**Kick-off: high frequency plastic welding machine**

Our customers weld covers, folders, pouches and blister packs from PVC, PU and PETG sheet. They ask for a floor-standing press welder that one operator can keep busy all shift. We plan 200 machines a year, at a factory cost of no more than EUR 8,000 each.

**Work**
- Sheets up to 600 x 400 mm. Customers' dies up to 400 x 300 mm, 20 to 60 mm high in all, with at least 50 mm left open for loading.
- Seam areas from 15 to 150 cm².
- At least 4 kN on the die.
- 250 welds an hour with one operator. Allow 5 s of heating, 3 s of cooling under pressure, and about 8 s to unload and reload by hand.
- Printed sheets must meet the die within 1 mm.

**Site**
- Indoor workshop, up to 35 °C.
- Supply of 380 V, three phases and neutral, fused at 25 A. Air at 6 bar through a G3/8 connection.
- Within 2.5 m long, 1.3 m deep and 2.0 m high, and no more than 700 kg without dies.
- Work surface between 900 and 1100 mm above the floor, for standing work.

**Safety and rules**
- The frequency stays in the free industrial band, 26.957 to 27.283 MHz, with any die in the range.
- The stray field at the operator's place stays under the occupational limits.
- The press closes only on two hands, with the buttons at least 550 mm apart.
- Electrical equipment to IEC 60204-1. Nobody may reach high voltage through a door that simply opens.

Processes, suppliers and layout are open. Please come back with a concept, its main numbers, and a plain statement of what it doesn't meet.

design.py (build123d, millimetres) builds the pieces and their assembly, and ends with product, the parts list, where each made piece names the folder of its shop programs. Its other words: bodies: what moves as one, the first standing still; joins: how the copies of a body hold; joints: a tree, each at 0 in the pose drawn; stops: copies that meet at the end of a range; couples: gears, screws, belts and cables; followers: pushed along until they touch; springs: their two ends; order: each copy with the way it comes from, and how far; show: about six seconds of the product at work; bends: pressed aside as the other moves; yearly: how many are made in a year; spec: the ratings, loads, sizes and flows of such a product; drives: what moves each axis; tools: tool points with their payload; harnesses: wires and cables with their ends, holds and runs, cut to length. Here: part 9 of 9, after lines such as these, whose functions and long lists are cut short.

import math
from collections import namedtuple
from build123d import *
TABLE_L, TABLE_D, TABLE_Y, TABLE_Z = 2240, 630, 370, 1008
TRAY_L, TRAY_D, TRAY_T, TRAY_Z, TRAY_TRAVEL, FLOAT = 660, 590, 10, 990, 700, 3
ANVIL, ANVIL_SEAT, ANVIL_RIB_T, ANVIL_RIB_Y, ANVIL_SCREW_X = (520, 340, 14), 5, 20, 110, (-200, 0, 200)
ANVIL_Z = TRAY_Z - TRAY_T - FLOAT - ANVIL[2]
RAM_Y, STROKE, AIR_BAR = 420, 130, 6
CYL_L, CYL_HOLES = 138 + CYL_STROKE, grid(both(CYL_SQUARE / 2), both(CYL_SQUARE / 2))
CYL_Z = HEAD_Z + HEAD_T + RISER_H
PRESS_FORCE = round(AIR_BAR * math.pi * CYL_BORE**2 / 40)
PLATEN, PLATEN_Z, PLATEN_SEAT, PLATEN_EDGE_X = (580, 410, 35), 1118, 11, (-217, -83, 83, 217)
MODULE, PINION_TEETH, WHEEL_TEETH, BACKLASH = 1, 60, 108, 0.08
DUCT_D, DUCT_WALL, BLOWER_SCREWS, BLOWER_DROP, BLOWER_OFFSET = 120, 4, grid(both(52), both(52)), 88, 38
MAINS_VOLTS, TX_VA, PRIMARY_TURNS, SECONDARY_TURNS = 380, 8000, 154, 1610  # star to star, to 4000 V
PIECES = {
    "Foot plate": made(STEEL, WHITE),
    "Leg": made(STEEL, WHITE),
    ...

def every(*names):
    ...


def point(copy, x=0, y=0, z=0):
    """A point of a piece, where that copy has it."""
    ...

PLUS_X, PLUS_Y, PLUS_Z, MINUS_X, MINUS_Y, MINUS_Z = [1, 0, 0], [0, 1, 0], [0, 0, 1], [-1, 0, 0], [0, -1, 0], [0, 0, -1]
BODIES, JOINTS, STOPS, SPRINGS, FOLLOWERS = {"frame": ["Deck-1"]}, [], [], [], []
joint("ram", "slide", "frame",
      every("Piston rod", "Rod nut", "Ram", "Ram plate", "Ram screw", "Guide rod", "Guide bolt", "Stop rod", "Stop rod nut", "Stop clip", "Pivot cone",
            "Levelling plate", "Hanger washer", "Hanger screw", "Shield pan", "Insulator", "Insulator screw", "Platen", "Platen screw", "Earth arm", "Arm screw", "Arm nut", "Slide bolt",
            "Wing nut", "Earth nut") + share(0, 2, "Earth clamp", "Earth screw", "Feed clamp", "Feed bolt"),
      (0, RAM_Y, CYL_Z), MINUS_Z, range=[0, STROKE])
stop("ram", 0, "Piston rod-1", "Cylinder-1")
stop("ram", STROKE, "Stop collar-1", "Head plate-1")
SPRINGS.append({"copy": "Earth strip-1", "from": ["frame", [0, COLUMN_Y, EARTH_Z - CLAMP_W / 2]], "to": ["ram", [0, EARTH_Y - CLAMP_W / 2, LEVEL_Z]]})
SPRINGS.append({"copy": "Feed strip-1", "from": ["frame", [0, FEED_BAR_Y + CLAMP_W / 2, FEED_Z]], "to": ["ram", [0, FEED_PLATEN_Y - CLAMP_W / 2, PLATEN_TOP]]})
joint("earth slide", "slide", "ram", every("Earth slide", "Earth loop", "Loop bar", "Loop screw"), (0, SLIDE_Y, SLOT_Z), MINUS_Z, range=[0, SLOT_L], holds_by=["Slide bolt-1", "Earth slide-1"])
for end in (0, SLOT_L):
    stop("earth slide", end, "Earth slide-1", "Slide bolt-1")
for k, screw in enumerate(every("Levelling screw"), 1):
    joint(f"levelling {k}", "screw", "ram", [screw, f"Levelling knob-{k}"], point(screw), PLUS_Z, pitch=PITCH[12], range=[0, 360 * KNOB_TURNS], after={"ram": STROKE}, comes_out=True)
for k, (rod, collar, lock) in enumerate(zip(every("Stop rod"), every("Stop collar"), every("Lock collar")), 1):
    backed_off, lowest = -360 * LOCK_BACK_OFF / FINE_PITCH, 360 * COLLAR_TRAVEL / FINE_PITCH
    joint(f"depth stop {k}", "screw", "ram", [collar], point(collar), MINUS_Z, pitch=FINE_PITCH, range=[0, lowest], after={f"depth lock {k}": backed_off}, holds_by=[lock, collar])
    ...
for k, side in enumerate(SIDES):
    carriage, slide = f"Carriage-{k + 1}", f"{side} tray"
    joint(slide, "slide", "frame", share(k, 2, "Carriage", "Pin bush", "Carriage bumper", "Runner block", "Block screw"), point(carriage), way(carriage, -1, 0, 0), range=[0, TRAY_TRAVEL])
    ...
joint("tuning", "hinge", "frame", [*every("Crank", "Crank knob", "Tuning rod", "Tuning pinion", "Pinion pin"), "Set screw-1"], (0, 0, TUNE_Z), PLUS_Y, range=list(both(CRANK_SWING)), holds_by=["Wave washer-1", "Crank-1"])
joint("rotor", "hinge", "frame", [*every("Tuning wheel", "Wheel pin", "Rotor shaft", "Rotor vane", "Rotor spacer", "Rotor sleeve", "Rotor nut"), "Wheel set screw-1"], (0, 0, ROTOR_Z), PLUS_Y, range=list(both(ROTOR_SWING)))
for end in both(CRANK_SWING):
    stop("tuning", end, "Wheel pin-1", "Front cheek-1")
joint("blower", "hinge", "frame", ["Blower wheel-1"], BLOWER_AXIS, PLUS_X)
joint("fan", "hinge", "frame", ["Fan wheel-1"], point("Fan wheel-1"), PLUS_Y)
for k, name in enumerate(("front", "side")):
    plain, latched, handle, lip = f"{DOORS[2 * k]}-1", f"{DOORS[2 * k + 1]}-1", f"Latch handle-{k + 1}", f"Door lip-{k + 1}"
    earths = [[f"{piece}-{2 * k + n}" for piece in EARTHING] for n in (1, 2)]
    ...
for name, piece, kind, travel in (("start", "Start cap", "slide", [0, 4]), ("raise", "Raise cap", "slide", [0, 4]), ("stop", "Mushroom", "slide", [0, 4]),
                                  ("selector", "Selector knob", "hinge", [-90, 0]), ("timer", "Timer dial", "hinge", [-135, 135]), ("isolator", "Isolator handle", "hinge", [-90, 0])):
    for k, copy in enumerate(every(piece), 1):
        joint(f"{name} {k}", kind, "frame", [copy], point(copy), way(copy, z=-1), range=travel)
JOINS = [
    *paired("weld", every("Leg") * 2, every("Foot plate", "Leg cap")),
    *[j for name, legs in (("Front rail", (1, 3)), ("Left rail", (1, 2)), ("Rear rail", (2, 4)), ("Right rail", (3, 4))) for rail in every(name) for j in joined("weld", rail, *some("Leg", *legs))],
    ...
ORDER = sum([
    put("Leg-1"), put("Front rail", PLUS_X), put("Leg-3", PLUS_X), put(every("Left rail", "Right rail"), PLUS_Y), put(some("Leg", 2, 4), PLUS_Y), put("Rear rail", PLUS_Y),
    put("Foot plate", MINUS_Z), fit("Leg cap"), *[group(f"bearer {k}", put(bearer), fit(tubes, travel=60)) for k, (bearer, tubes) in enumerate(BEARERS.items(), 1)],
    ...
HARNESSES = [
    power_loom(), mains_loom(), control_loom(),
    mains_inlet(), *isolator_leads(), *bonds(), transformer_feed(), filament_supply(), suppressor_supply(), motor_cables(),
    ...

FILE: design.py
product = {
    "name": "High frequency plastic welder with two sliding trays",
    "yearly": 200,
    "pieces": {name: entry if "bought" in entry else {"folder": name.lower().replace(" ", "_"), **entry} for name, entry in PIECES.items()},
    "bodies": BODIES,
    "joins": JOINS,
    "joints": JOINTS,
    "stops": STOPS,
    "couples": [{"follows": "rotor", "drive": "tuning", "ratio": -PINION_TEETH / WHEEL_TEETH, "between": ["Tuning wheel-1", "Tuning pinion-1"]}],
    "followers": FOLLOWERS,
    "springs": SPRINGS,
    "bends": [["Earth loop-1", tray] for tray in every("Tray")],
    "harnesses": HARNESSES,
    # The ram is rated for its down stroke and lifts with 4400 N; it has no brake, as the pilot check valve holds it up when the air fails
    "drives": [{"joint": "ram", "by": ["Cylinder-1", "Piston rod-1"], "rated": PRESS_FORCE, "peak": PRESS_FORCE, "speed": 100, "brake": False},
               {"joint": "blower", "by": ["Blower-1", "Blower wheel-1"], "rated": 0.3, "peak": 0.5, "speed": 16800, "brake": False},
               {"joint": "fan", "by": ["Cabinet fan-1", "Fan wheel-1"], "rated": 0.1, "peak": 0.15, "speed": 15600, "brake": False}],
    "tools": [{"on": "Platen-1", "at": [0, RAM_Y, PLATEN_Z], "payload_kg": 20}, *[{"on": tray, "at": point(tray, z=TRAY_T), "payload_kg": 10} for tray in every("Tray")]],
    "order": ORDER,
    "show": [{"move": {"left tray": TRAY_TRAVEL, "tuning": 100, "earth slide": 5}, "seconds": 1.2},
             {"move": {"start 1": 4, "start 2": 4, "ram": STROKE - FLOAT}, "seconds": 1.3},
             {"move": {"ram": STROKE, "left float": FLOAT}, "seconds": 0.2},
             {"move": {"blower": 1440, "fan": 1440}, "seconds": 0.6, "steady": True},
             {"move": {"start 1": 0, "start 2": 0, "ram": STROKE - FLOAT, "left float": 0}, "seconds": 0.2},
             {"move": {"ram": 0}, "seconds": 1.3},
             {"move": {"left tray": 0, "right tray": TRAY_TRAVEL}, "seconds": 1.2},
             {"move": {"start 1": 4, "start 2": 4, "ram": STROKE - FLOAT}, "seconds": 1.3},
             {"move": {"ram": STROKE, "right float": FLOAT}, "seconds": 0.2}],
    "spec": {"size": [TABLE_L, 1175, 1765], "grams": 580000, "volts": MAINS_VOLTS, "watts": 9000,
             "work": [{"drive": "ram", "by": "fluid", "out": "ram", "travel": STROKE, "newtons": 4500, "rated": PRESS_FORCE}],
             "flows": [{"of": "air", "bar": 0.003, "in": point("Blower-1", -38, BLOWER_OFFSET, -BLOWER_DROP), "out": point("Triode-1", 0, 40, 20)}],
             "loads": [{"on": "Anvil-1", "newtons": PRESS_FORCE, "way": MINUS_Z, "at": [0, RAM_Y, ANVIL_Z + ANVIL[2]]},
                       {"on": "Cylinder-1", "newtons": PRESS_FORCE, "way": PLUS_Z, "at": [0, RAM_Y, CYL_Z + CYL_L]}],
             "mates": [["Cylinder-1", "ISO cylinder front 100"], ["Piston rod-1", "rod thread M20x1.5"], ["Table channel-1", "rail bed 15"], ["Carriage-1", "square block 15 table"],
                       ["Control panel-1", "22 hole"], ["Air unit-1", "G3/8 port"]]},
}
